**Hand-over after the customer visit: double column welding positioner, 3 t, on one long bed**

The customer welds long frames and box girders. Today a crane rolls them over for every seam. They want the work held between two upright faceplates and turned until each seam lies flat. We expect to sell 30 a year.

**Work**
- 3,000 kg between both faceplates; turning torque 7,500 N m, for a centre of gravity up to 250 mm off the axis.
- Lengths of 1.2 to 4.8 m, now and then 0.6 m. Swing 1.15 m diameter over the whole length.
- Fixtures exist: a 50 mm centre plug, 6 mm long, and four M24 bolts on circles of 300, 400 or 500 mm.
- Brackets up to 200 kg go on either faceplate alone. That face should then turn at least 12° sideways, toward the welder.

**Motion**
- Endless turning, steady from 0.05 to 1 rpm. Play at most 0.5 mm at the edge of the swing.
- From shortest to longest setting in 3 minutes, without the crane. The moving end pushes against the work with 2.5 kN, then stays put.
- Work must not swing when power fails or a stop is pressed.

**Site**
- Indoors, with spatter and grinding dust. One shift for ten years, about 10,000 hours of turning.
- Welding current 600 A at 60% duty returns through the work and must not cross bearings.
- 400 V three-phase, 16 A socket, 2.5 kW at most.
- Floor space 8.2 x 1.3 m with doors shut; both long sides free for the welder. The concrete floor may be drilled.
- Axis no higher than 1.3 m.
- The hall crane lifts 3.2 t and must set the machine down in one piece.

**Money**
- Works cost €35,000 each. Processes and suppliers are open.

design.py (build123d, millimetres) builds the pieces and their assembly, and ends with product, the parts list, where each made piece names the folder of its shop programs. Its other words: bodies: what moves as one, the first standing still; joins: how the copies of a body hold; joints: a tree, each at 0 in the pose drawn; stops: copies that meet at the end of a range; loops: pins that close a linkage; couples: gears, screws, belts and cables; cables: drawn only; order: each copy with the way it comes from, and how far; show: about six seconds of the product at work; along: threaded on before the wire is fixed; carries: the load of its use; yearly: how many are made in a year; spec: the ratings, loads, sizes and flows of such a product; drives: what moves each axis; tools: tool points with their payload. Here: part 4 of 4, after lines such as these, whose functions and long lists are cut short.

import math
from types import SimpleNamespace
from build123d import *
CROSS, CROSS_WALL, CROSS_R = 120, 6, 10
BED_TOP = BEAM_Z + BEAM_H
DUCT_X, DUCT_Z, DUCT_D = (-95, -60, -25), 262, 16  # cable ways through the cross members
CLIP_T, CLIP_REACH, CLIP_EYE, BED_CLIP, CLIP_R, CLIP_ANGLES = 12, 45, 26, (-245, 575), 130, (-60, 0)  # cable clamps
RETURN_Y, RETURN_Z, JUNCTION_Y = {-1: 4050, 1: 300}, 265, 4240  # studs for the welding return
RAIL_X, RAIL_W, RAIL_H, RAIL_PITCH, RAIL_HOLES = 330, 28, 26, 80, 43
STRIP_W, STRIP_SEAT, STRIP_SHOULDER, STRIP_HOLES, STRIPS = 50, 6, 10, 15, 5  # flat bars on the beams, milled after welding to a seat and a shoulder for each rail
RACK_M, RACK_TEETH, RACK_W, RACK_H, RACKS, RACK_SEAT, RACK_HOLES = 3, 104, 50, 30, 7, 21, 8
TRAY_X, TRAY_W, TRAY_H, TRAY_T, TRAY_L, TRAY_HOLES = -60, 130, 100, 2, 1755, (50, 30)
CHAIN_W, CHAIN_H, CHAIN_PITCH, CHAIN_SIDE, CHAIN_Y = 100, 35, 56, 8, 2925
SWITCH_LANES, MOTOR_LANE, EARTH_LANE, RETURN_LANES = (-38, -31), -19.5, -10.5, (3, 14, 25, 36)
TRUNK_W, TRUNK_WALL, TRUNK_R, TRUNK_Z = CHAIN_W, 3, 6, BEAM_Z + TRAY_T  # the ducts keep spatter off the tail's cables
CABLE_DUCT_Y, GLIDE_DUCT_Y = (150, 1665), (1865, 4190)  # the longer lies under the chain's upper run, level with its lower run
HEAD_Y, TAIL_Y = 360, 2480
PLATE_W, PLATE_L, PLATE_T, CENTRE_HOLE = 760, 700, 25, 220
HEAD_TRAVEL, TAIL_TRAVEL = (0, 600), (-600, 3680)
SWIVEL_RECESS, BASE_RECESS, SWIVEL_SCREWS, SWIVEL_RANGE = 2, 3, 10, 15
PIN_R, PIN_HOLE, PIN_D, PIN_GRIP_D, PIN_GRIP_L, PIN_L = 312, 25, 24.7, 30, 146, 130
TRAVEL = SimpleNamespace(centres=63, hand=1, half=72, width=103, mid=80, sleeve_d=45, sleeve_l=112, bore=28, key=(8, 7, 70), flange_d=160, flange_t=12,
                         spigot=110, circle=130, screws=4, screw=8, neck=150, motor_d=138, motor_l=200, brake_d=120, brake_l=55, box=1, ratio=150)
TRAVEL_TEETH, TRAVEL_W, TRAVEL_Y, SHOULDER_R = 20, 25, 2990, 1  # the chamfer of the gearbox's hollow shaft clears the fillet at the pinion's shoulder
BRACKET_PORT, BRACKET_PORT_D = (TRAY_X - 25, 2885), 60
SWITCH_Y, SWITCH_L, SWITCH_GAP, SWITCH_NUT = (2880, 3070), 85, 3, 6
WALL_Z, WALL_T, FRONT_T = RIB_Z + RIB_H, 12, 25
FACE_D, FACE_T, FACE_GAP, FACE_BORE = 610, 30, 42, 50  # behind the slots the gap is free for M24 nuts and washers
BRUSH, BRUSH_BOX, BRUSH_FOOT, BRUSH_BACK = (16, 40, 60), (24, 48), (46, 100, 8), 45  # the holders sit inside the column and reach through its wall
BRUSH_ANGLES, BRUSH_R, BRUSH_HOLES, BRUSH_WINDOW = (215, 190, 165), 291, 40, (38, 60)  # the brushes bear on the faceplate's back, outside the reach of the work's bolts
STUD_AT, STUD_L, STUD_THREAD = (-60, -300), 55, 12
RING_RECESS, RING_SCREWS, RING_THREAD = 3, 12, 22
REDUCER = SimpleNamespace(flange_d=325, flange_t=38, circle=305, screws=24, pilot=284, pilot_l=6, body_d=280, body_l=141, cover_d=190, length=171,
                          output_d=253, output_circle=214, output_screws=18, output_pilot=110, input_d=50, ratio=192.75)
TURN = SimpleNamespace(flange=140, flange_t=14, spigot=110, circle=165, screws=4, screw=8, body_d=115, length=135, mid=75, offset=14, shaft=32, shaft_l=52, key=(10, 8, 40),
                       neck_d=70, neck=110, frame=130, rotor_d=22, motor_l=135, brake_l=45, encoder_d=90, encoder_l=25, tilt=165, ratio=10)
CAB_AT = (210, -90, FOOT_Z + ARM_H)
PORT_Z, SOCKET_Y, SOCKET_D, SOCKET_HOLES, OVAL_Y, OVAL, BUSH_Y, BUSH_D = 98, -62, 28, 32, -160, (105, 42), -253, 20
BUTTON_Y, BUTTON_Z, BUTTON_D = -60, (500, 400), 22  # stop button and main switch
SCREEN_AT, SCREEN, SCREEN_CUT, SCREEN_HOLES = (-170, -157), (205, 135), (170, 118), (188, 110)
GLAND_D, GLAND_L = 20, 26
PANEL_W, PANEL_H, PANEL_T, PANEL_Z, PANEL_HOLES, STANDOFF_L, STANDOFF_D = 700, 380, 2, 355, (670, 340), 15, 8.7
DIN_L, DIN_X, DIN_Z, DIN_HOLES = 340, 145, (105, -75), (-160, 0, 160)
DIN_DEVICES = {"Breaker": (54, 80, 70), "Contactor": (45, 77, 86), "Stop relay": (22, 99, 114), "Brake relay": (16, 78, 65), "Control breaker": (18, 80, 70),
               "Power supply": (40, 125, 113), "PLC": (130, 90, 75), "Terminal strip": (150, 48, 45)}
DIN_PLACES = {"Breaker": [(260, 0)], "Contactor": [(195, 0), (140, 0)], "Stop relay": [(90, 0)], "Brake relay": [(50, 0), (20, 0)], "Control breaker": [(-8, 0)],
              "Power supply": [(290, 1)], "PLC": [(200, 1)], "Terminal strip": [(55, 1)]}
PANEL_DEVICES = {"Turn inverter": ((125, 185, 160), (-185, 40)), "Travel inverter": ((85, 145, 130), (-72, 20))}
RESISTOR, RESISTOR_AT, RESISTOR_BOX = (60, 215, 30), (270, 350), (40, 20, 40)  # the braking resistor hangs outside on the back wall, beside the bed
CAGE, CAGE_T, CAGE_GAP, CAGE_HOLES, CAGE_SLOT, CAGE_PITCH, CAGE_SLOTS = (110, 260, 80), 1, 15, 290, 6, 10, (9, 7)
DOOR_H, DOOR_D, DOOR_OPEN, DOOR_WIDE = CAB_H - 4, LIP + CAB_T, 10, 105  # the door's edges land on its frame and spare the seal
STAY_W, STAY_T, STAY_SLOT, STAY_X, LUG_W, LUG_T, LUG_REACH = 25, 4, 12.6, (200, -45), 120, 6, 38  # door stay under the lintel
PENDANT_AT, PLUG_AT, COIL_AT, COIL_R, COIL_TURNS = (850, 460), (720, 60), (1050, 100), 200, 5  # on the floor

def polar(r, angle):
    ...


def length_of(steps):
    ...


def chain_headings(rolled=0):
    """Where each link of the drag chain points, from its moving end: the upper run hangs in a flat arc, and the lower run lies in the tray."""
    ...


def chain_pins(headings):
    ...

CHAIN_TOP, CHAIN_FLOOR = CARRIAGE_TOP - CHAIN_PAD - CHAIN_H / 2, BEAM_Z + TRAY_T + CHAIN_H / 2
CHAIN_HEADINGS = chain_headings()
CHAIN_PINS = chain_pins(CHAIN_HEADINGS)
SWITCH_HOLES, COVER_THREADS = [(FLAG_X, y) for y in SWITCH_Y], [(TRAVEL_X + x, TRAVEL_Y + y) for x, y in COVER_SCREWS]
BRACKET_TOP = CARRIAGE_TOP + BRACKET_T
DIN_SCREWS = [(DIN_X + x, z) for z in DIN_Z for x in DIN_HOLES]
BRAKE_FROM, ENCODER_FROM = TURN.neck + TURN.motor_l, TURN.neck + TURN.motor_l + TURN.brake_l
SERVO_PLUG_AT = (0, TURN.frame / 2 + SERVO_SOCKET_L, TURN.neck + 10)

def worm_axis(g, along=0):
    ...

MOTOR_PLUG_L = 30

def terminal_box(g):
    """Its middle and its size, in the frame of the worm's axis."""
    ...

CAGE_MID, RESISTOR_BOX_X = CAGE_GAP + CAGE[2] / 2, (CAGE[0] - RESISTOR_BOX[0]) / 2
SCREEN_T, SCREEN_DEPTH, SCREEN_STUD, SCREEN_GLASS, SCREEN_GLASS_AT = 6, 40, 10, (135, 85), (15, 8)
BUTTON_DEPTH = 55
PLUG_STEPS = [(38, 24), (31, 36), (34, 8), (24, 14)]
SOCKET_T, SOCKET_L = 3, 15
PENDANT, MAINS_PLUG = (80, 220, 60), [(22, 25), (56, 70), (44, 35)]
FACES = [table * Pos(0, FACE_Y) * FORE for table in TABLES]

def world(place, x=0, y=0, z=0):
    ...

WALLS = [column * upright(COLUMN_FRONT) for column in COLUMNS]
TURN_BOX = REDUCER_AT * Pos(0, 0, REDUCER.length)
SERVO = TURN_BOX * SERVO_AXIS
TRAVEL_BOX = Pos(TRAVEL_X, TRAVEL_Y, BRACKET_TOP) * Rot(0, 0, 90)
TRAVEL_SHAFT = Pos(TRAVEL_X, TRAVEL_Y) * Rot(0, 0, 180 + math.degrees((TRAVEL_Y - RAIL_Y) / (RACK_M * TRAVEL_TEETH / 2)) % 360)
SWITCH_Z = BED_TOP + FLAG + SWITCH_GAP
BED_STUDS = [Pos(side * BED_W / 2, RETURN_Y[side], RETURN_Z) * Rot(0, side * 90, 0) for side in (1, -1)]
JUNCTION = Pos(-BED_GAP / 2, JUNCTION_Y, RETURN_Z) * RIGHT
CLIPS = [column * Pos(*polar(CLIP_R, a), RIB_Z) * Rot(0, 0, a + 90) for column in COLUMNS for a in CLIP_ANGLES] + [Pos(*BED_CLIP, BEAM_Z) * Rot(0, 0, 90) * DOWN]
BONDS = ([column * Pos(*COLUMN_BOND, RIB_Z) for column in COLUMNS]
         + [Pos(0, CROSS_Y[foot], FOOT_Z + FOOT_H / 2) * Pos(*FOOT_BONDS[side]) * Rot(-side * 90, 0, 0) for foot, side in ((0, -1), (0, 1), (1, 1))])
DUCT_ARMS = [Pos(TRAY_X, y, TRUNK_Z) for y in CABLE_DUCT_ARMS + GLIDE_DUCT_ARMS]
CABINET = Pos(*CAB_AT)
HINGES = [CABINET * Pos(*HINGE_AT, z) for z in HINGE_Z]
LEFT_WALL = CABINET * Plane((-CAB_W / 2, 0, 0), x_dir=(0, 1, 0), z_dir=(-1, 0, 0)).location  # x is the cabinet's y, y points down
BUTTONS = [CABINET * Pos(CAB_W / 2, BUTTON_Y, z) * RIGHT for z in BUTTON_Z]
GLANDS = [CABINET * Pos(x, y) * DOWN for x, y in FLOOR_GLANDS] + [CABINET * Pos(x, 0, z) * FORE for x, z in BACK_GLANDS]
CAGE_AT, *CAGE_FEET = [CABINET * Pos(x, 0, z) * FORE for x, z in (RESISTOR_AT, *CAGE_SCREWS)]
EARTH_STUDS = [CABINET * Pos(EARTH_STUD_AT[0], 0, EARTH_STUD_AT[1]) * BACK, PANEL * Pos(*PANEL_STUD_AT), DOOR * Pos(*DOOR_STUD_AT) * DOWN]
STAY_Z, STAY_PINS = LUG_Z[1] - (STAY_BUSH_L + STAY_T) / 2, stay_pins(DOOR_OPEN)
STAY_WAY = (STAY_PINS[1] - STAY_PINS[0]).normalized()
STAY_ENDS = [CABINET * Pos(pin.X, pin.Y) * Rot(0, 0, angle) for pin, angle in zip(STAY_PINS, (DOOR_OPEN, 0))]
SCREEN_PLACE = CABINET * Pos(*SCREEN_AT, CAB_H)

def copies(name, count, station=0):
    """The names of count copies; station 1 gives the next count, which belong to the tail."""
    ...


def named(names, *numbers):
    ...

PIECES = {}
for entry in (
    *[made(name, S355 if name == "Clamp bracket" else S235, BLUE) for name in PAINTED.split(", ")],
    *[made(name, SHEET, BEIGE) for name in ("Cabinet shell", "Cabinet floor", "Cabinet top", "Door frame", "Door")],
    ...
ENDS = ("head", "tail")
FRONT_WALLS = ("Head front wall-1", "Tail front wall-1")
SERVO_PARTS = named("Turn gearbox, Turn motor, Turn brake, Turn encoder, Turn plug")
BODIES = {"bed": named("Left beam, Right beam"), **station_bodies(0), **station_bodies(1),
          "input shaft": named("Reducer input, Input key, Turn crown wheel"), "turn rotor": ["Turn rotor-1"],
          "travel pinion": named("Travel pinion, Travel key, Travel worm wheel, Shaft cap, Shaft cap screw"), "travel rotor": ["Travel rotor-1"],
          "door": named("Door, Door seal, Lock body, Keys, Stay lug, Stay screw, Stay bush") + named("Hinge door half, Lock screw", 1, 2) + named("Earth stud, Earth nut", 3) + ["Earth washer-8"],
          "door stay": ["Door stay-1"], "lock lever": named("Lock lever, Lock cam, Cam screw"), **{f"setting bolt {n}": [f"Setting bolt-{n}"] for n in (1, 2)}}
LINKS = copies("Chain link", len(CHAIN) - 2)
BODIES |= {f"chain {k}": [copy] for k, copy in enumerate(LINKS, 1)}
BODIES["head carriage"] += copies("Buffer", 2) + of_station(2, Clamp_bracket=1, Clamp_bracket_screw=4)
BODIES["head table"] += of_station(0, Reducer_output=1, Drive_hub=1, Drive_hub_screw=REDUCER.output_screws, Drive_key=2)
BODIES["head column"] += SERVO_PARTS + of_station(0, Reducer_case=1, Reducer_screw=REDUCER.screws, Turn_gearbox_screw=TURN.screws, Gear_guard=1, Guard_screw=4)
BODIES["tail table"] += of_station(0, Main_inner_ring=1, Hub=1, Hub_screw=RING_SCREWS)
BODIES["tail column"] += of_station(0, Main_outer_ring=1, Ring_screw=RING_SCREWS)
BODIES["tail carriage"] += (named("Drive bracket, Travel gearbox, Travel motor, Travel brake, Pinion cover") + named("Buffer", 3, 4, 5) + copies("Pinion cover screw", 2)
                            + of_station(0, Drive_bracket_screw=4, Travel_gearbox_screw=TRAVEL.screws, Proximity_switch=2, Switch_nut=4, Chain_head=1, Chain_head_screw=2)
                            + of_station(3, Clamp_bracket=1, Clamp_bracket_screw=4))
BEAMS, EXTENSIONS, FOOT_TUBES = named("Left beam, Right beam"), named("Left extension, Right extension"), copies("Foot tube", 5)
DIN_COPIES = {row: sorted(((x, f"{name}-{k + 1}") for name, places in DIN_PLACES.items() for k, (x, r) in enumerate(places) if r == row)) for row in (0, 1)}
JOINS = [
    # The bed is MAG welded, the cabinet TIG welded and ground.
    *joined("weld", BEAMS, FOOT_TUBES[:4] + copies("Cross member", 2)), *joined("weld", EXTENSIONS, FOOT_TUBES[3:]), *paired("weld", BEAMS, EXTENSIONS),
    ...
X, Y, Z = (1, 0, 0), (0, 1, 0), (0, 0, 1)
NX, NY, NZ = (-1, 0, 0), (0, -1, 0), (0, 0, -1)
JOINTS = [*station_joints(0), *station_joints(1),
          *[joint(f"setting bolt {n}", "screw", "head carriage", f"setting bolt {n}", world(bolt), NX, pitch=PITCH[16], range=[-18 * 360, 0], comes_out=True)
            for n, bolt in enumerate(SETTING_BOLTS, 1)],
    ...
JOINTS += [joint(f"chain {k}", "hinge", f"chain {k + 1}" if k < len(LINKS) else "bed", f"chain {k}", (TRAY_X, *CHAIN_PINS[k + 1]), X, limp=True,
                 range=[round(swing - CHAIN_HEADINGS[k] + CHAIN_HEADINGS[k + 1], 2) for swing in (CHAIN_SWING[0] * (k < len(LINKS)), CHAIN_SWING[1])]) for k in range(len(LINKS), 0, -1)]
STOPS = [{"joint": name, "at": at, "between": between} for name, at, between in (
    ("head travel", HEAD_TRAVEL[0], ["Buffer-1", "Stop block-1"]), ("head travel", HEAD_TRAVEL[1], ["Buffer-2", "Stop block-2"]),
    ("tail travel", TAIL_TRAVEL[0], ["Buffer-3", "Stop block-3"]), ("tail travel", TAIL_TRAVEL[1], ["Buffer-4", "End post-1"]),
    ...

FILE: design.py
COUPLES = [{"follows": "input shaft", "drive": "head rotation", "ratio": REDUCER.ratio, "between": ["Reducer input-1", "Reducer output-1"], "unit": True},
           {"follows": "turn rotor", "drive": "input shaft", "ratio": TURN.ratio, "between": ["Turn rotor-1", "Turn crown wheel-1"], "unit": True},
           {"follows": "travel pinion", "drive": "tail travel", "ratio": math.degrees(2 / (RACK_M * TRAVEL_TEETH)), "between": ["Travel pinion-1", "Rack-1"]},
           {"follows": "travel rotor", "drive": "travel pinion", "ratio": TRAVEL.ratio, "between": ["Travel rotor-1", "Travel worm wheel-1"], "unit": True}]


def put(names, way=Z, travel=200, **more):
    return {"put": [names] if isinstance(names, str) else names, "from": list(way), "travel": travel, **more}


def moved(names, *path):
    return {"put": [names] if isinstance(names, str) else names, "path": [list(move) for move in path]}


def group(name, *steps):
    return {"group": name, "steps": list(steps)}

def carriage_steps(k):
    end, own = ENDS[k], lambda name, count=1: copies(name, count, k)
    buffers = [put("Buffer-1", NY, 30), put("Buffer-2", Y, 30)] if k == 0 else [put("Buffer-3", NY, 30)]
    right = [put(f"Clamp bracket-{k + 3}"), put(copies("Clamp bracket screw", 4, k + 2), Z, 50), put(named("Clamp screw", 5, 6) if k else copies("Setting bolt", 2), X, 50)]
    return [put(own("Guide block", 4)[2:], (NY, Y)[k], (750, 4800)[k]),
            put(own("Guide block", 4)[:2], (NY, Y)[k], (200, 4300)[k]),
            group(f"{end} plate", put(own("Stop dog")), *buffers, put(own("Carriage plate")), put(own("Dog screw", 2), Z, 50)),
            put(f"@{end} plate"), put(own("Block screw", 16), Z, 50), put(own("Clamp bracket")), put(own("Clamp bracket screw", 4), Z, 50), put(own("Clamp screw", 2), NX, 30), *right,
            put(own("Swivel inner ring") + own("Swivel outer ring")), put(own("Swivel screw", SWIVEL_SCREWS), Z, 100), put(own("Swivel stop", 2), Z, 40)]


def column_steps(k):
    """The pin guide is lined up on the carriage before it is welded. Rail shoulders, block seats and both swivel recesses put the two spindles in line."""
    end, own = ENDS[k], lambda name, count=1: copies(name, count, k)
    return [group(f"{end} weldment", put(own("Base plate")), put(own("Pin guide")), put(own("Side rib", 2)), put(own("Cross rib", 2)), put(FRONT_WALLS[k]),
                  put(own("Side wall", 2), Z, 800), put(own("Cleat", 2), Z, 50), put(own("Rear wall"), (NY, Y)[k], 120)),
            put(f"@{end} weldment"), put(own("Base washer", 8), Z, 900), put(own("Base screw", 8), Z, 900), put(own("Index pin"), Z, PIN_L + 20),
            put(own("Cable clamp", 2) + own("Earth washer"), Z, 900), put(own("Cable clamp screw", 2) + own("Earth screw"), Z, 900)]


def brush_steps(k):
    inward = (-1, 1)[k]
    return [moved(f"Return stud-{k + 3}", (0, 200 * inward, 0), (0, 0, 550)),
            *[moved(list(pair), (0, 90 * inward, 0), (-40 * inward, 0, 0), (0, 0, 450)) for pair in zip(copies("Brush holder", 3, k), copies("Brush", 3, k))],
            moved(copies("Brush screw", 6, k), (0, 90 * inward, 0), (-40 * inward, 0, 0), (0, 0, 450))]


def faceplate_steps(k):
    return [put(f"Faceplate-{k + 1}", (Y, NY)[k], 100), put(copies("Faceplate screw", 6, k), (Y, NY)[k], 70)]


DOOR_OUT, DOOR_IN = (*polar(1, DOOR_OPEN - 90), 0), (*polar(1, DOOR_OPEN + 90), 0)
ORDER = [
    group("bed", put(FOOT_TUBES), put(copies("Foot sleeve", 5), NX, 100), put(copies("Foot sleeve", 5, 1), X, 100), put(BEAMS), put(EXTENSIONS), put(named("Foot sleeve", 11, 12), NX, 200), put(named("Foot sleeve", 13, 14), X, 200), put(copies("Beam cap", 2), NY, 50),
          put(copies("Beam cap", 2, 1), Y, 50), put(copies("Cross member", 2) + named("Left stub, Right stub", 1, 2, 3)),
          put(copies("End post", 2) + copies("Stop block", 3) + copies("Limit flag", 2)), put(copies("Cabinet arm", 2) + ["Cabinet ledge-1"], NY, 50),
          put(copies("Rail strip", 2 * STRIPS) + copies("End strip", 2)), put(copies("Duct arm", len(DUCT_ARMS)), X, 100),
          put(copies("Foot nut", 10), NZ, 30), put(copies("Levelling foot", 10), NZ, 100)),
    put("@bed"), put(copies("Lifting ring", 2), NX, 60), put(copies("Lifting ring", 2, 1), X, 60), put(named("Return stud", 1, 5), X, 30), put("Return stud-2", NX, 30), put("Chain tray-1"), put("Chain tray-2"), put(copies("Tray screw", 8), Z, 150),
    put("Tray bush-1", NX, 20), put(copies("Duct bush", 6), NY, 20), put(copies("Duct bush", 6, 1), Y, 20), put("Cable clamp-5", NZ, 30), put("Cable clamp screw-5", NZ, 30),
    put("Earth washer-3", NY, 20), put("Earth screw-3", NY, 20), put(named("Earth washer", 4, 5), Y, 20), put(named("Earth screw", 4, 5), Y, 20),
    put(named("Cable duct, Glide duct")), put(copies("Duct screw", len(DUCT_ARMS)) + ["Duct tie screw-1"], NZ, 40),
    put("Chain foot-1"), *[{"put": [copy], "in_place": "opened"} for copy in (*LINKS[::-1], "Chain head-1")],
    put(copies("Chain foot screw", 2), NZ, 20), put(copies("Rail", 2)), put(copies("Rail", 2, 1)), put(copies("Rail screw", 4 * RAIL_HOLES), Z, 50),  # each rail is pressed to its shoulder
    put(copies("Rack seat", 5) + copies("Far rack seat", 2)), put("Rack-1"),
    put(copies("Rack screw", RACK_HOLES * RACKS), Z, 60), *carriage_steps(0), *carriage_steps(1),
    group("travel shaft", put("Travel pinion-1"), put("Travel key-1", world(Rot(TRAVEL_SHAFT.orientation), 1), 30)),
    group("travel drive", put("Drive bracket-1"), put(named("Travel gearbox, Travel worm wheel, Travel motor, Travel rotor, Travel brake")),
          put(copies("Travel gearbox screw", TRAVEL.screws), NZ, 50), put("@travel shaft", NZ, 250), put("Shaft cap-1", Z, 20), put("Shaft cap screw-1", Z, 40),
          put("Pinion cover-1", NZ, 80), put(copies("Pinion cover screw", 2), NZ, 80),
          put(named("Buffer", 4, 5), Y, 30), put(copies("Proximity switch", 2), Z, 100), put(copies("Switch nut", 2), Z, 50), put(copies("Switch nut", 2, 1), NZ, 60)),
    put("@travel drive"), put(copies("Drive bracket screw", 4), Z, 60), put(copies("Chain head screw", 2), Z, 40), *column_steps(0), *column_steps(1),
    *brush_steps(0), moved(named("Reducer case, Reducer output, Reducer input"), (0, -15, 0), (0, 0, 400)), moved(copies("Reducer screw", REDUCER.screws), (0, -200, 0), (0, 0, 400)),
    group("turn gearmotor", put(SERVO_PARTS + named("Turn crown wheel, Turn rotor")), put("Input key-1", world(Rot(TURN_BOX.orientation), 1), 30)),
    moved("@turn gearmotor", (0, -60, 0), (0, 0, 450)), moved(copies("Turn gearbox screw", TURN.screws), (0, -170, 0), (0, 0, 400)),
    put("Drive hub-1", Y, 80), put(copies("Drive hub screw", REDUCER.output_screws), Y, 100), put(copies("Drive key", 2), Y, 30), *faceplate_steps(0),
    *brush_steps(1), moved(named("Main inner ring, Main outer ring"), (0, 20, 0), (0, 0, 400)), moved(copies("Ring screw", RING_SCREWS), (0, 100, 0), (0, 0, 400)),
    put("Hub-1", NY, 100), moved(copies("Hub screw", RING_SCREWS), (0, 100, 0), (0, 0, 400)), *faceplate_steps(1),
    put("Gear guard-1"), put(copies("Guard screw", 4), Z, 30), put(copies("Top bar", 2)), put(copies("Top bar screw", 4), Z, 40),
    group("panel", put("Mounting plate-1"), put(copies("Clinch nut", 10) + ["Earth stud-2"], Y, 30), put("Earth washer-7", NY, 40), put("Earth nut-2", NY, 40),
          put(copies("DIN rail", 2), NY, 30), put(copies("Device screw", len(DIN_SCREWS)), NY, 30),
          *[put(copy, X, DIN_L + 80) for row in (0, 1) for _, copy in DIN_COPIES[row]],
          put(named("Turn inverter, Travel inverter"), NY, 30), put(named("Device screw", 7, 8, 9, 10), NY, 200)),
    group("cabinet", put("Cabinet shell-1"), put(copies("Standoff", 4) + ["Earth stud-1"], Y, 30), put(named("Clinch nut", 11, 12), NY, 30),
          put("Cabinet floor-1", NZ, 50), put("Cabinet top-1"), put("Door frame-1", NY, 50),
          put(copies("Door sill", 2), NY, 50), put(copies("Door jamb", 2), NY, 50), put(copies("Hinge pin half", 2), X, 30), put("Stay lug-2", NY, 70),
          put(copies("Cable gland", 4), NZ, 30), put(copies("Cable gland", len(GLANDS))[4:], Y, 30), put(copies("Gland nut", 4), Z, 30), put(copies("Gland nut", len(GLANDS))[4:], NY, 30),
          put("Earth washer-6", NY, 40), put("Earth nut-1", NY, 40), moved("@panel", (0, -30, 0), (0, 0, -20), (0, -370, 0)),
          moved(copies("Mounting plate screw", 4), (0, -30, 0), (0, 0, -20), (0, -370, 0)),
          put(named("Stop button, Main switch"), X, 80), put(copies("Button nut", 2), NX, 70), put(named("Pendant socket"), NX, 30), put(copies("Socket screw", 4), NX, 30),
          put(copies("Socket nut", 4), X, 20), put("Pendant plug-1", NX, 30), put(named("Oval grommet, Round grommet"), NX, 30), put(named("Touchscreen, Screen glass"), Z, 60),
          put(copies("Screen nut", 4), NZ, 50), put("Braking resistor-1", Y, 30), put(named("Device screw", 11, 12), Y, 120)),
    put("@cabinet", NY, 400), moved(copies("Cabinet screw", 4), (0, 0, 70), (0, -400, 0)),
    group("door", put("Door-1"), put(copies("Hinge door half", 2), X, 30), put("Stay lug-1", DOOR_IN, 30), put("Earth stud-3", DOOR_OUT, 30), put("Earth washer-8", DOOR_IN, 30),
          put("Earth nut-3", DOOR_IN, 30), put("Door seal-1", DOOR_IN, 30), put(named("Lock body, Lock lever, Keys"), DOOR_OUT, 50), put(copies("Lock screw", 2), DOOR_IN, 20),
          put("Lock cam-1", DOOR_IN, 20), put("Cam screw-1", DOOR_IN, 30), put("Door stay-1", Z, 10), put("Stay bush-1", Z, 20), put("Stay screw-1", Z, 30)),
    put("@door", Z, 40, turn={"at": list(world(HINGES[0])), "axis": list(Z), "angle": 80}), *[moved(copy, (0, 0, -30), (0, -65, 0), (0, 0, 150)) for copy in named("Stay bush, Stay screw", 2)],
    put(named("Pendant, Mains plug")),
]


def lead(d, finish, *runs):
    """A cable along corners that are rounded to four diameters; each run is a body and the corners that it carries."""
    bodies, points = zip(*[(body, Vector(point)) for body, *corner_list in runs for point in corner_list])
    legs = [b - a for a, b in zip(points, points[1:])]
    room = [leg.length / (1 if k in (0, len(legs) - 1) else 2) for k, leg in enumerate(legs)]
    through = [(bodies[0], points[0], legs[0])]
    for k, (come, go) in enumerate(zip(legs, legs[1:]), 1):
        back = min(4 * d * math.tan(math.radians(come.get_angle(go)) / 2), room[k - 1], room[k])
        through += [(bodies[k], points[k] - come.normalized() * back, come), (bodies[k], points[k] + go.normalized() * back, go)]
    through.append((bodies[-1], points[-1], legs[-1]))
    apart = [now for now, then in zip(through, through[1:]) if (now[1] - then[1]).length > 1] + through[-1:]
    return {"d": d, "finish": finish, "through": [[body, [round(v, 1) for v in at], [round(v, 3) for v in way.normalized()]] for body, at, way in apart]}


def in_cabinet(*points):
    return [world(CABINET, *point) for point in points]


def terminal(name, side, dx=0, copy=0, reach=30):
    """The corners from a device's upper (1) or lower (-1) terminals out to the plane in which the wires cross."""
    if name in DIN_DEVICES:
        (_, h, d), (x, row) = DIN_DEVICES[name], DIN_PLACES[name][copy]
        z = DIN_Z[row]
    else:
        (_, h, d), (x, z) = PANEL_DEVICES[name]
    y, z = -STANDOFF_L - PANEL_T - 0.5 * d, PANEL_Z + z + side * h / 2
    return in_cabinet((x + dx, y, z), (x + dx, y, z + side * reach), (x + dx, WIRE_Y, z + side * reach))


def wire(d, finish, start, end, *between):
    return lead(d, finish, ("bed", *start, *in_cabinet(*between), *end[::-1]))


def from_resistor(dx):
    """The corners from the braking resistor's terminal box through the gland under it to the plane in which the wires cross."""
    start = [world(CAGE_AT, RESISTOR_BOX_X + dx, CAGE[1] / 2 + RESISTOR_BOX[1] + down, CAGE_MID) for down in (0, 20)]
    return start + [world(GLANDS[8], dx, z=z) for z in (CAGE_MID, WIRE_Y)]


def from_floor(gland, d):
    """The corners from the floor up through one of the cabinet's lower glands."""
    x, y, _ = world(GLANDS[gland])
    return (x, y, d / 2 + 0.5), (x, y, CAB_AT[2] + 75)


def through_head(start, lane):
    """The runs through the column's clamp and the swivel, and in a hanging bight to the bed's clamp."""
    (x0, y0, _), (x1, y1, _) = (world(clip, lane[0], CLIP_REACH + lane[1]) for clip in (CLIPS[0], CLIPS[4]))
    return ("head column", *start, (x0, y0, start[-1][2]), (x0, y0, UNDER_Z)), ("bed", (x0, y1, BIGHT_Z), (x1, y1, BIGHT_Z), (x1, y1, UNDER_Z))


def head_lead(d, finish, start, lane, over, floor, gland, end):
    """From the head, out over the end of the bed and into the cabinet from below."""
    top = BED_TOP + d / 2 + 1
    return lead(d, finish, *through_head(start, lane), ("bed", (over, CROSS + 150, UNDER_Z), (over, CROSS + 50, top), (over, -45, top),
                                                        *[(x, y, z + d / 2 + 0.5) for x, y, z in floor], *from_floor(gland, d), *end))


def through_chain(lane):
    return [("tail carriage", (TRAY_X + lane, *CHAIN_PINS[1])), *[(f"chain {k}", (TRAY_X + lane, *CHAIN_PINS[k + 1])) for k in range(1, len(LINKS) + 1)]]


def into_duct(lane, d):
    """From the chain's fixed end down under the welding return, and along the floor of the duct."""
    x, z = TRAY_X + lane, TRUNK_Z + TRUNK_WALL + d / 2 + 1.5
    return (x, CHAIN_PINS[-1][0] - 10, CHAIN_FLOOR), (x, CHAIN_PINS[-1][0] - 60, z), (x, GLIDE_DUCT_Y[0] + 600, z)


def tail_lead(d, finish, start, lane, duct, end):
    """Down through the drive bracket, along the drag chain, through both ducts and the cross members and into the cabinet's back."""
    x, y = TRAY_X + lane, BRACKET_PORT[1] - 13
    return lead(d, finish, ("tail carriage", *start, (x, y, start[-1][2]), (x, y, CHAIN_TOP)), *through_chain(lane),
                ("bed", *into_duct(lane, d), (DUCT_X[duct], GLIDE_DUCT_Y[0] + 200, DUCT_Z), (DUCT_X[duct], CAB_AT[1] + WIRE_Y, DUCT_Z), *end))


def through_tail(start, clip, eye, low, lane):
    """The runs through one of the column's clamps and the swivel, under the carriage and along the drag chain."""
    x, y, z = world(CLIPS[clip], eye[0], CLIP_REACH + eye[1], 85)
    return (("tail column", *start, (x, y, z)), ("tail carriage", (x, y, low), (TRAY_X + lane, TAIL_Y + PLATE_L / 2, low), (TRAY_X + lane, CHAIN_Y, CHAIN_TOP)),
            *through_chain(lane))


def return_core(lane, across, up):
    """One of the four cores that carry the tail's welding return through the chain, to the stud beside its fixed end."""
    x, y, z = LUGS[1]
    port = (JUNCTION_Y + across, RETURN_Z + up)
    return lead(CORE_D, RUBBER, *through_tail([(x, y, z), (x + across, y + up, z - 60), (x + across, y + up, 720)], 3, (across, up), BED_TOP + 15, lane),
                ("bed", (TRAY_X + lane, *port), (LUGS[4][0] + 25, *port), LUGS[4]))


def brush_leads(k):
    """From the holders' backs, inside the column, to the stud."""
    lug, leads = FRONT_T + STUD_L - 11, []
    for n, angle in enumerate(BRUSH_ANGLES):
        (x, z), out = polar(BRUSH_R, angle), FRONT_T + BRUSH_BACK + 40 + 12 * n
        way = [(x, z, FRONT_T + BRUSH_BACK), (x, z, out), (STUD_AT[0] - 150, STUD_AT[1], out), (*STUD_AT, lug)]
        leads.append(lead(CORE_D, RUBBER, (f"{ENDS[k]} column", *[world(WALLS[k], *at) for at in way])))
    return leads


def down_the_head(start, end, x, low, drop=0):
    """The corners from the turn motor, in the frame of its axis, across the column and down its left side."""
    _, y, z = world(SERVO, *end)
    return [world(SERVO, *start), world(SERVO, *end), (x, y, z - drop), (x, y, low)]


def off_screw(bond, reach=40):
    return [world(BONDS[bond], z=z) for z in (6, reach)]


def pendant_coil():
    """The spare length of the pendant's 8 m lies coiled behind the cabinet."""
    return [(COIL_AT[0] + x, COIL_AT[1] + y, 10 + 2.5 * k) for k in range(8 * COIL_TURNS) for x, y in [polar(COIL_R / math.cos(math.pi / 8), 157.5 - 45 * k)]]


def motor_plug(box, g, reach):
    """The corners from a motor's plug straight out."""
    return [world(box * worm_axis(g) * Pos(terminal_box(g)[0]), -g.box * (g.motor_d / 4 + MOTOR_PLUG_L + out)) for out in (0, reach)]


def brake_lead(body, box, g):
    below, out = g.neck + g.motor_l + g.brake_l / 2, g.box * (g.motor_d / 2 + 30)
    corners_of = ((0, out, terminal_box(g)[0][2] + g.motor_d / 4), (0, out, below), (0, g.box * g.brake_d / 2, below))
    return lead(5, RUBBER, (body, *[world(box * worm_axis(g), *at) for at in corners_of]))


RUBBER, GREY, WHITE, DARK_BLUE, EARTH = "black rubber", "grey plastic", "white plastic", "dark blue plastic", "#9fc131 plastic"
WIRE_Y = -190  # the wiring in the cabinet
BIGHT_Z, UNDER_Z, SWITCH_TOP = 160, BED_TOP - 50, SWITCH_Z + SWITCH_L + 20
RETURN_D, CORE_D, CORE_OFF = 22, 10, 5.2  # 120 mm2 where it lies still; in the chain four extra flexible cores of 25 mm2, bent to 7.5 diameters at the least
BRAKE_MID, ENCODER_MID = BRAKE_FROM + TURN.brake_l / 2, ENCODER_FROM + TURN.encoder_l / 2
LUGS = [world(wall, *STUD_AT, FRONT_T + STUD_L - 11) for wall in WALLS] + [world(stud, z=STUD_L - 11) for stud in (*BED_STUDS, JUNCTION)]
PLUG_END = LEFT_WALL * Pos(SOCKET_Y, -PORT_Z, SOCKET_L - 8 + length_of(PLUG_STEPS))
STOP_LEADS, SWITCH_LEADS = ([world(button, z=-BUTTON_DEPTH), world(button, z=-BUTTON_DEPTH - 30), world(button, y=WIRE_Y - BUTTON_Y, z=-BUTTON_DEPTH - 30)] for button in BUTTONS)
SCREEN_LEADS = [world(SCREEN_PLACE, 40, WIRE_Y - SCREEN_AT[1] - 10, z) for z in (-SCREEN_DEPTH, -SCREEN_DEPTH - 25)]
EARTH_LEADS = [[world(stud, z=z) for z in (20, reach)] for stud, reach in zip(EARTH_STUDS, (-WIRE_Y, -WIRE_Y - STANDOFF_L, 80))]
CORD_END = in_cabinet((365, BUTTON_Y, BUTTON_Z[1] - BUTTON_D / 2))
MAINS_X, MAINS_Y, _ = world(GLANDS[3])
CABLES = [
    # Head: motor, encoder with the thermistor's pair, brake
    head_lead(12, RUBBER, down_the_head(SERVO_PLUG_AT, (*SERVO_PLUG_AT[:2], SERVO_PLUG_AT[2] - 15), -150, 600, 30), (-6, 0), -178, [(-178, -45, 0)], 0,
              terminal("Turn inverter", -1, -35, reach=50)[1::-1]),
    head_lead(7, RUBBER, down_the_head((TURN.encoder_d / 2, 0, ENCODER_MID), (TURN.frame / 2 + 40, 0, ENCODER_MID), -215, 570), (3.5, 7), -208,
              [(-208, -45, 200), (-330, -45, 0), (-440, -70, 0), (-450, -75, 200), (-380, -75, 285), (-260, -70, 275), (-215, -70, 200), (-215, -75, 0)], 1,
              terminal("Turn inverter", -1, 20, reach=50)[1::-1]),
    head_lead(6, RUBBER, down_the_head((TURN.frame / 2, 0, BRAKE_MID), (TURN.frame / 2 + 27, 0, BRAKE_MID), -200, 585), (3.5, -7), -193,
              [(-193, -45, 0)], 2, terminal("Brake relay", -1, 4, reach=35)[::-1]),
    # Tail: motor with its brake pair, two limit switches on screened leads
    tail_lead(10, RUBBER, motor_plug(TRAVEL_BOX, TRAVEL, 42), MOTOR_LANE, 2, terminal("Travel inverter", -1, -20, reach=85)[::-1]),
    *[tail_lead(6, RUBBER, [(x, y, SWITCH_Z + SWITCH_L), (x, y, SWITCH_TOP), (x - 45 * (1 - k), 2900 + 20 * k, SWITCH_TOP), (130, 2900 + 20 * k, BRACKET_TOP + 26)], SWITCH_LANES[k], k,
                terminal("PLC", -1, 20 * k - 30, reach=70 + 15 * k)[::-1]) for k, (x, y) in enumerate(SWITCH_HOLES)],
    brake_lead("tail carriage", TRAVEL_BOX, TRAVEL),
    # Welding return, 600 A at 60% duty: from the brushes to a stud on each side of the bed, so that no current crosses a bearing
    *brush_leads(0), *brush_leads(1),
    lead(RETURN_D, RUBBER, ("head column", LUGS[0], (*LUGS[0][:2], 720), *[(*world(CLIPS[1], 0, CLIP_REACH)[:2], z) for z in (600, UNDER_Z)]),
         ("bed", *[(CLIP_R - CLIP_REACH, y, BIGHT_Z) for y in (HEAD_Y + HEAD_TRAVEL[1] / 2, 840)], (LUGS[2][0], 840, BIGHT_Z), (*LUGS[2][:2], BIGHT_Z), LUGS[2])),
    *[return_core(lane, across, up) for lane, (across, up) in zip(RETURN_LANES, ((CORE_OFF, -CORE_OFF), (CORE_OFF, CORE_OFF), (-CORE_OFF, -CORE_OFF), (-CORE_OFF, CORE_OFF)))],
    lead(RETURN_D, WHITE, ("bed", LUGS[4], (*LUGS[4][:2], BIGHT_Z), (*LUGS[3][:2], BIGHT_Z), LUGS[3])),  # led under the beam, where the carriage can't cut it
    lead(18, RUBBER, ("bed", world(PLUG_END), world(PLUG_END, z=62), (-335, -160, 85), (-215, -215, 10), (40, -165, 10), (PLUG_AT[0], -235, 10), (PENDANT_AT[0], -110, 10), *pendant_coil(),
                      (PENDANT_AT[0], COIL_AT[1] + 130, 110), (PENDANT_AT[0], PENDANT_AT[1] - 70, 30), (*PENDANT_AT, 30))),
    lead(12, RUBBER, ("bed", (*PLUG_AT, MAINS_PLUG[1][0] / 2), (PLUG_AT[0], -40, MAINS_PLUG[1][0] / 2), (PLUG_AT[0], MAINS_Y, 7), (MAINS_X, MAINS_Y, 7),
                      (MAINS_X, MAINS_Y, CAB_AT[2] + 70), *in_cabinet((365, BUTTON_Y, 200)), *CORD_END)),
    # Protective earth
    wire(4, EARTH, CORD_END, EARTH_LEADS[0], (365, BUTTON_Y - 30, 340), (340, WIRE_Y, 200)), wire(4, EARTH, EARTH_LEADS[0], terminal("Terminal strip", -1, 65)),
    wire(4, EARTH, terminal("Terminal strip", -1, -65), terminal("Turn inverter", -1, 50)),
    wire(4, EARTH, terminal("Terminal strip", -1, -55, reach=40), terminal("Travel inverter", -1, 35)),
    wire(4, EARTH, terminal("Terminal strip", -1, -45, reach=50), EARTH_LEADS[1]),
    lead(4, EARTH, ("door", *EARTH_LEADS[2]), ("bed", *in_cabinet((330, WIRE_Y - 40, 220), (200, WIRE_Y - 20, 170)), *terminal("Terminal strip", -1, 55, reach=50)[::-1])),
    wire(6, EARTH, terminal("Terminal strip", -1, -35, reach=65), [*off_screw(2, 32), world(GLANDS[7], z=GLAND_L + 12), world(GLANDS[7], z=WIRE_Y + 40)]),
    lead(6, EARTH, *through_head(off_screw(0, 65), (8.5, 0)), ("bed", (-140, 400, UNDER_Z), (20, 230, UNDER_Z), *off_screw(3, 80)[::-1])),
    lead(6, EARTH, *through_tail(off_screw(1, 85), 2, (0, 0), BED_TOP + 28, EARTH_LANE),
         ("bed", *into_duct(EARTH_LANE, 6), *[(x, y, TRUNK_Z + 8) for x, y in ((TRAY_X + EARTH_LANE, GLIDE_DUCT_Y[0] - 25), (20, GLIDE_DUCT_Y[0] - 25))], *off_screw(4, 45)[::-1])),
    # 400 V
    wire(8, GREY, SWITCH_LEADS, terminal("Breaker", -1, -10)), wire(8, GREY, terminal("Breaker", 1, -10), terminal("Contactor", 1, 8)),
    wire(8, GREY, terminal("Contactor", -1, 8), terminal("Contactor", -1, -8, 1)), wire(8, GREY, terminal("Contactor", 1, 10, 1), terminal("Turn inverter", 1, 35)),
    wire(8, GREY, terminal("Contactor", 1, 0, 1), terminal("Travel inverter", 1)), wire(6, GREY, terminal("Breaker", 1, 15), terminal("Power supply", 1)),
    wire(5, GREY, from_resistor(-3), terminal("Turn inverter", -1, -52)),
    wire(5, GREY, terminal("Contactor", 1, -12, 1), terminal("Brake relay", 1, 0, 1)),
    wire(5, GREY, terminal("Brake relay", -1, 4, 1), terminal("Travel inverter", -1, -10, reach=20), (-10, WIRE_Y, 280)),
    # 24 V and signals
    wire(4, DARK_BLUE, terminal("Power supply", -1, -10), terminal("Control breaker", 1)), wire(4, DARK_BLUE, terminal("Control breaker", -1), terminal("Terminal strip", 1, -60)),
    wire(4, DARK_BLUE, terminal("Power supply", -1), terminal("Terminal strip", -1, 45)), wire(5, DARK_BLUE, terminal("Terminal strip", 1, 60), terminal("PLC", 1, 40)),
    wire(5, DARK_BLUE, terminal("Terminal strip", 1, -20), terminal("Stop relay", -1, -5, reach=20)), wire(6, DARK_BLUE, terminal("PLC", 1, -50), SCREEN_LEADS, (-20, WIRE_Y - 10, 525)),
    wire(5, DARK_BLUE, STOP_LEADS, terminal("Stop relay", 1)), wire(5, DARK_BLUE, terminal("Terminal strip", 1), terminal("Stop relay", 1, -7, reach=20)),
    wire(4, DARK_BLUE, terminal("PLC", 1, 10), terminal("Stop relay", 1, 7, reach=40)), wire(4, DARK_BLUE, terminal("Stop relay", 1, -3, reach=50), terminal("Brake relay", 1)),
    *[wire(4, DARK_BLUE, terminal("Stop relay", -1, 5, reach=20), terminal("Contactor", -1, 32 * k - 16, k, 20)) for k in (0, 1)],
    *[wire(4, DARK_BLUE, terminal("PLC", 1, 15 * k - 30), terminal("Brake relay", -1, -4, k, 20)) for k in (0, 1)],
    wire(4, DARK_BLUE, terminal("Turn inverter", -1, 35, reach=40), terminal("Brake relay", -1, -4, reach=20)), wire(4, DARK_BLUE, from_resistor(3), terminal("Stop relay", -1, reach=35)),
    *[wire(4, DARK_BLUE, terminal("PLC", -1, 20 + 20 * k, reach=45), terminal(name, -1, 10, reach=60)) for k, name in enumerate(("Turn inverter", "Travel inverter"))],
    wire(8, GREY, [world(LEFT_WALL, SOCKET_Y, -PORT_Z, -SOCKET_L), world(LEFT_WALL, SOCKET_Y, -PORT_Z, -60)], terminal("Terminal strip", -1, reach=60), (-340, WIRE_Y - 30, PORT_Z)),
]


def rolled(links):
    """The tail's travel and the chain's hinges when so many more links lie in the tray."""
    headings = chain_headings(links)
    turned = [new - old for new, old in zip(headings, CHAIN_HEADINGS)]
    return {"tail travel": round(CHAIN_PINS[-1][0] - chain_pins(headings)[-1][0], 3), **{f"chain {k}": round(turned[k] - turned[k + 1], 4) for k in range(1, len(LINKS) + 1)}}


SHOW = [*[{"move": rolled(links), "seconds": 0.09, "steady": True} for links in (*range(1, 21), *range(19, -1, -1))],
        {"move": {"head rotation": 360, "tail rotation": 360}, "seconds": 3}]

product = {
    "name": "Double column welding positioner, 3 t, extended bed",
    "yearly": 30,
    "pieces": PIECES,
    "bodies": BODIES,
    "joins": JOINS,
    "joints": JOINTS,
    "stops": STOPS,
    "couples": COUPLES,
    "loops": [{"between": ["chain 1", "tail carriage"], "at": [TRAY_X, *CHAIN_PINS[1]], "axis": list(X)},
              {"between": ["door stay", "bed"], "at": list(world(STAY_ENDS[1], z=STAY_Z + STAY_T / 2)), "axis": list(Z), "type": "slot", "along": list(STAY_WAY)}],
    # Rotation: 1,927.5:1 at 75% efficiency or more, so 7,500 N m asks 5.2 of the 7.2 N m that the fanless servo holds from standstill up; 1 rpm is 1,928 at the motor.
    #   The inverter's limit of 7.6 N m gives the peak, and 12,200 N m at the best efficiency, within the reducer's 12,250; a stall trips it. The brake needs 3.9 of its 10 N m.
    #   At 1 rpm and rated torque the reducer lasts 21,000 h; its play of 1 arcmin is 0.2 mm at the largest swing.
    # Travel: 2,800 N asks 85 of the gearbox's 170 N m at 1.76 m/min; the inverter's torque limit keeps the thrust to the peak, which the clamps hold, and a stall trips it.
    "drives": [{"joint": "head rotation", "by": ["Turn motor-1", "Turn rotor-1"], "rated": 7500, "peak": 11000, "speed": 6, "brake": True},
               {"joint": "tail travel", "by": ["Travel motor-1", "Travel rotor-1"], "rated": 2800, "peak": 4000, "speed": 29, "brake": True}],
    "tools": [{"on": "Faceplate-1", "at": list(world(FACES[0], z=FACE_T)), "payload_kg": 3000}],  # both faceplates share this load
    "carries": [{"on": copies("Faceplate", 2), "newtons": 29430}],
    # 400 V, three phases, 16 A: mains plug, 5 x 2.5 cord, main switch, C10 breaker, two contactors in series, then
    #   turn inverter (5.4 A, with the braking resistor) -> turn motor (4.5 A, 4.8 A at the torque limit), by the 12 mm cable through the head swivel;
    #   travel inverter (2.1 A, 3.2 A peak) -> travel motor (1.1 A), by the 10 mm cable in the drag chain;
    #   the second brake relay -> travel brake (0.2 A), by a pair in the motor's cable and the lead from its terminal box.
    # 24 V, 5 A: power supply -> B4 breaker -> terminal strip -> PLC, touchscreen, stop relay, coils and switches; stop relay -> first brake relay -> turn brake (0.8 A), by the 6 mm cable; 2.4 A in all.
    #   The absolute encoder and the thermistor go to the turn inverter by the 7 mm cable, each limit switch to a PLC input by its own; the PLC runs the inverters by RS-485.
    #   The stop buttons on the cabinet and the pendant open the stop relay, which drops both contactors: the drives lose power and the brakes close.
    #   The braking resistor's thermal switch lies in the same loop, by a pair of its own.
    #   The touchscreen resets the stop relay through the PLC; the pendant's direction buttons run the drives only while they are held.
    #   The turn inverter's brake contact lies in series with the first brake relay's coil: the brake lifts only while the motor holds the load, and closes when the inverter trips.
    # Earth: cord -> stud in the cabinet -> earth blocks -> door, mounting plate, bed, and inverters -> motors and braking resistor; bed -> each column, by a wire of its own.
    # The travel motor and the inverters have their fans built in; the cabinet is closed, and its walls carry off 130 W.
    # The braking resistor sheds 200 W outside it while the rated load turns at full speed.
    "cables": CABLES,
    "order": ORDER,
    "show": SHOW,
    "spec": {"grams": 2310000, "volts": 400, "watts": 2500, "loads": [{"joint": "head rotation", "newton_metres": 7500}]},
}
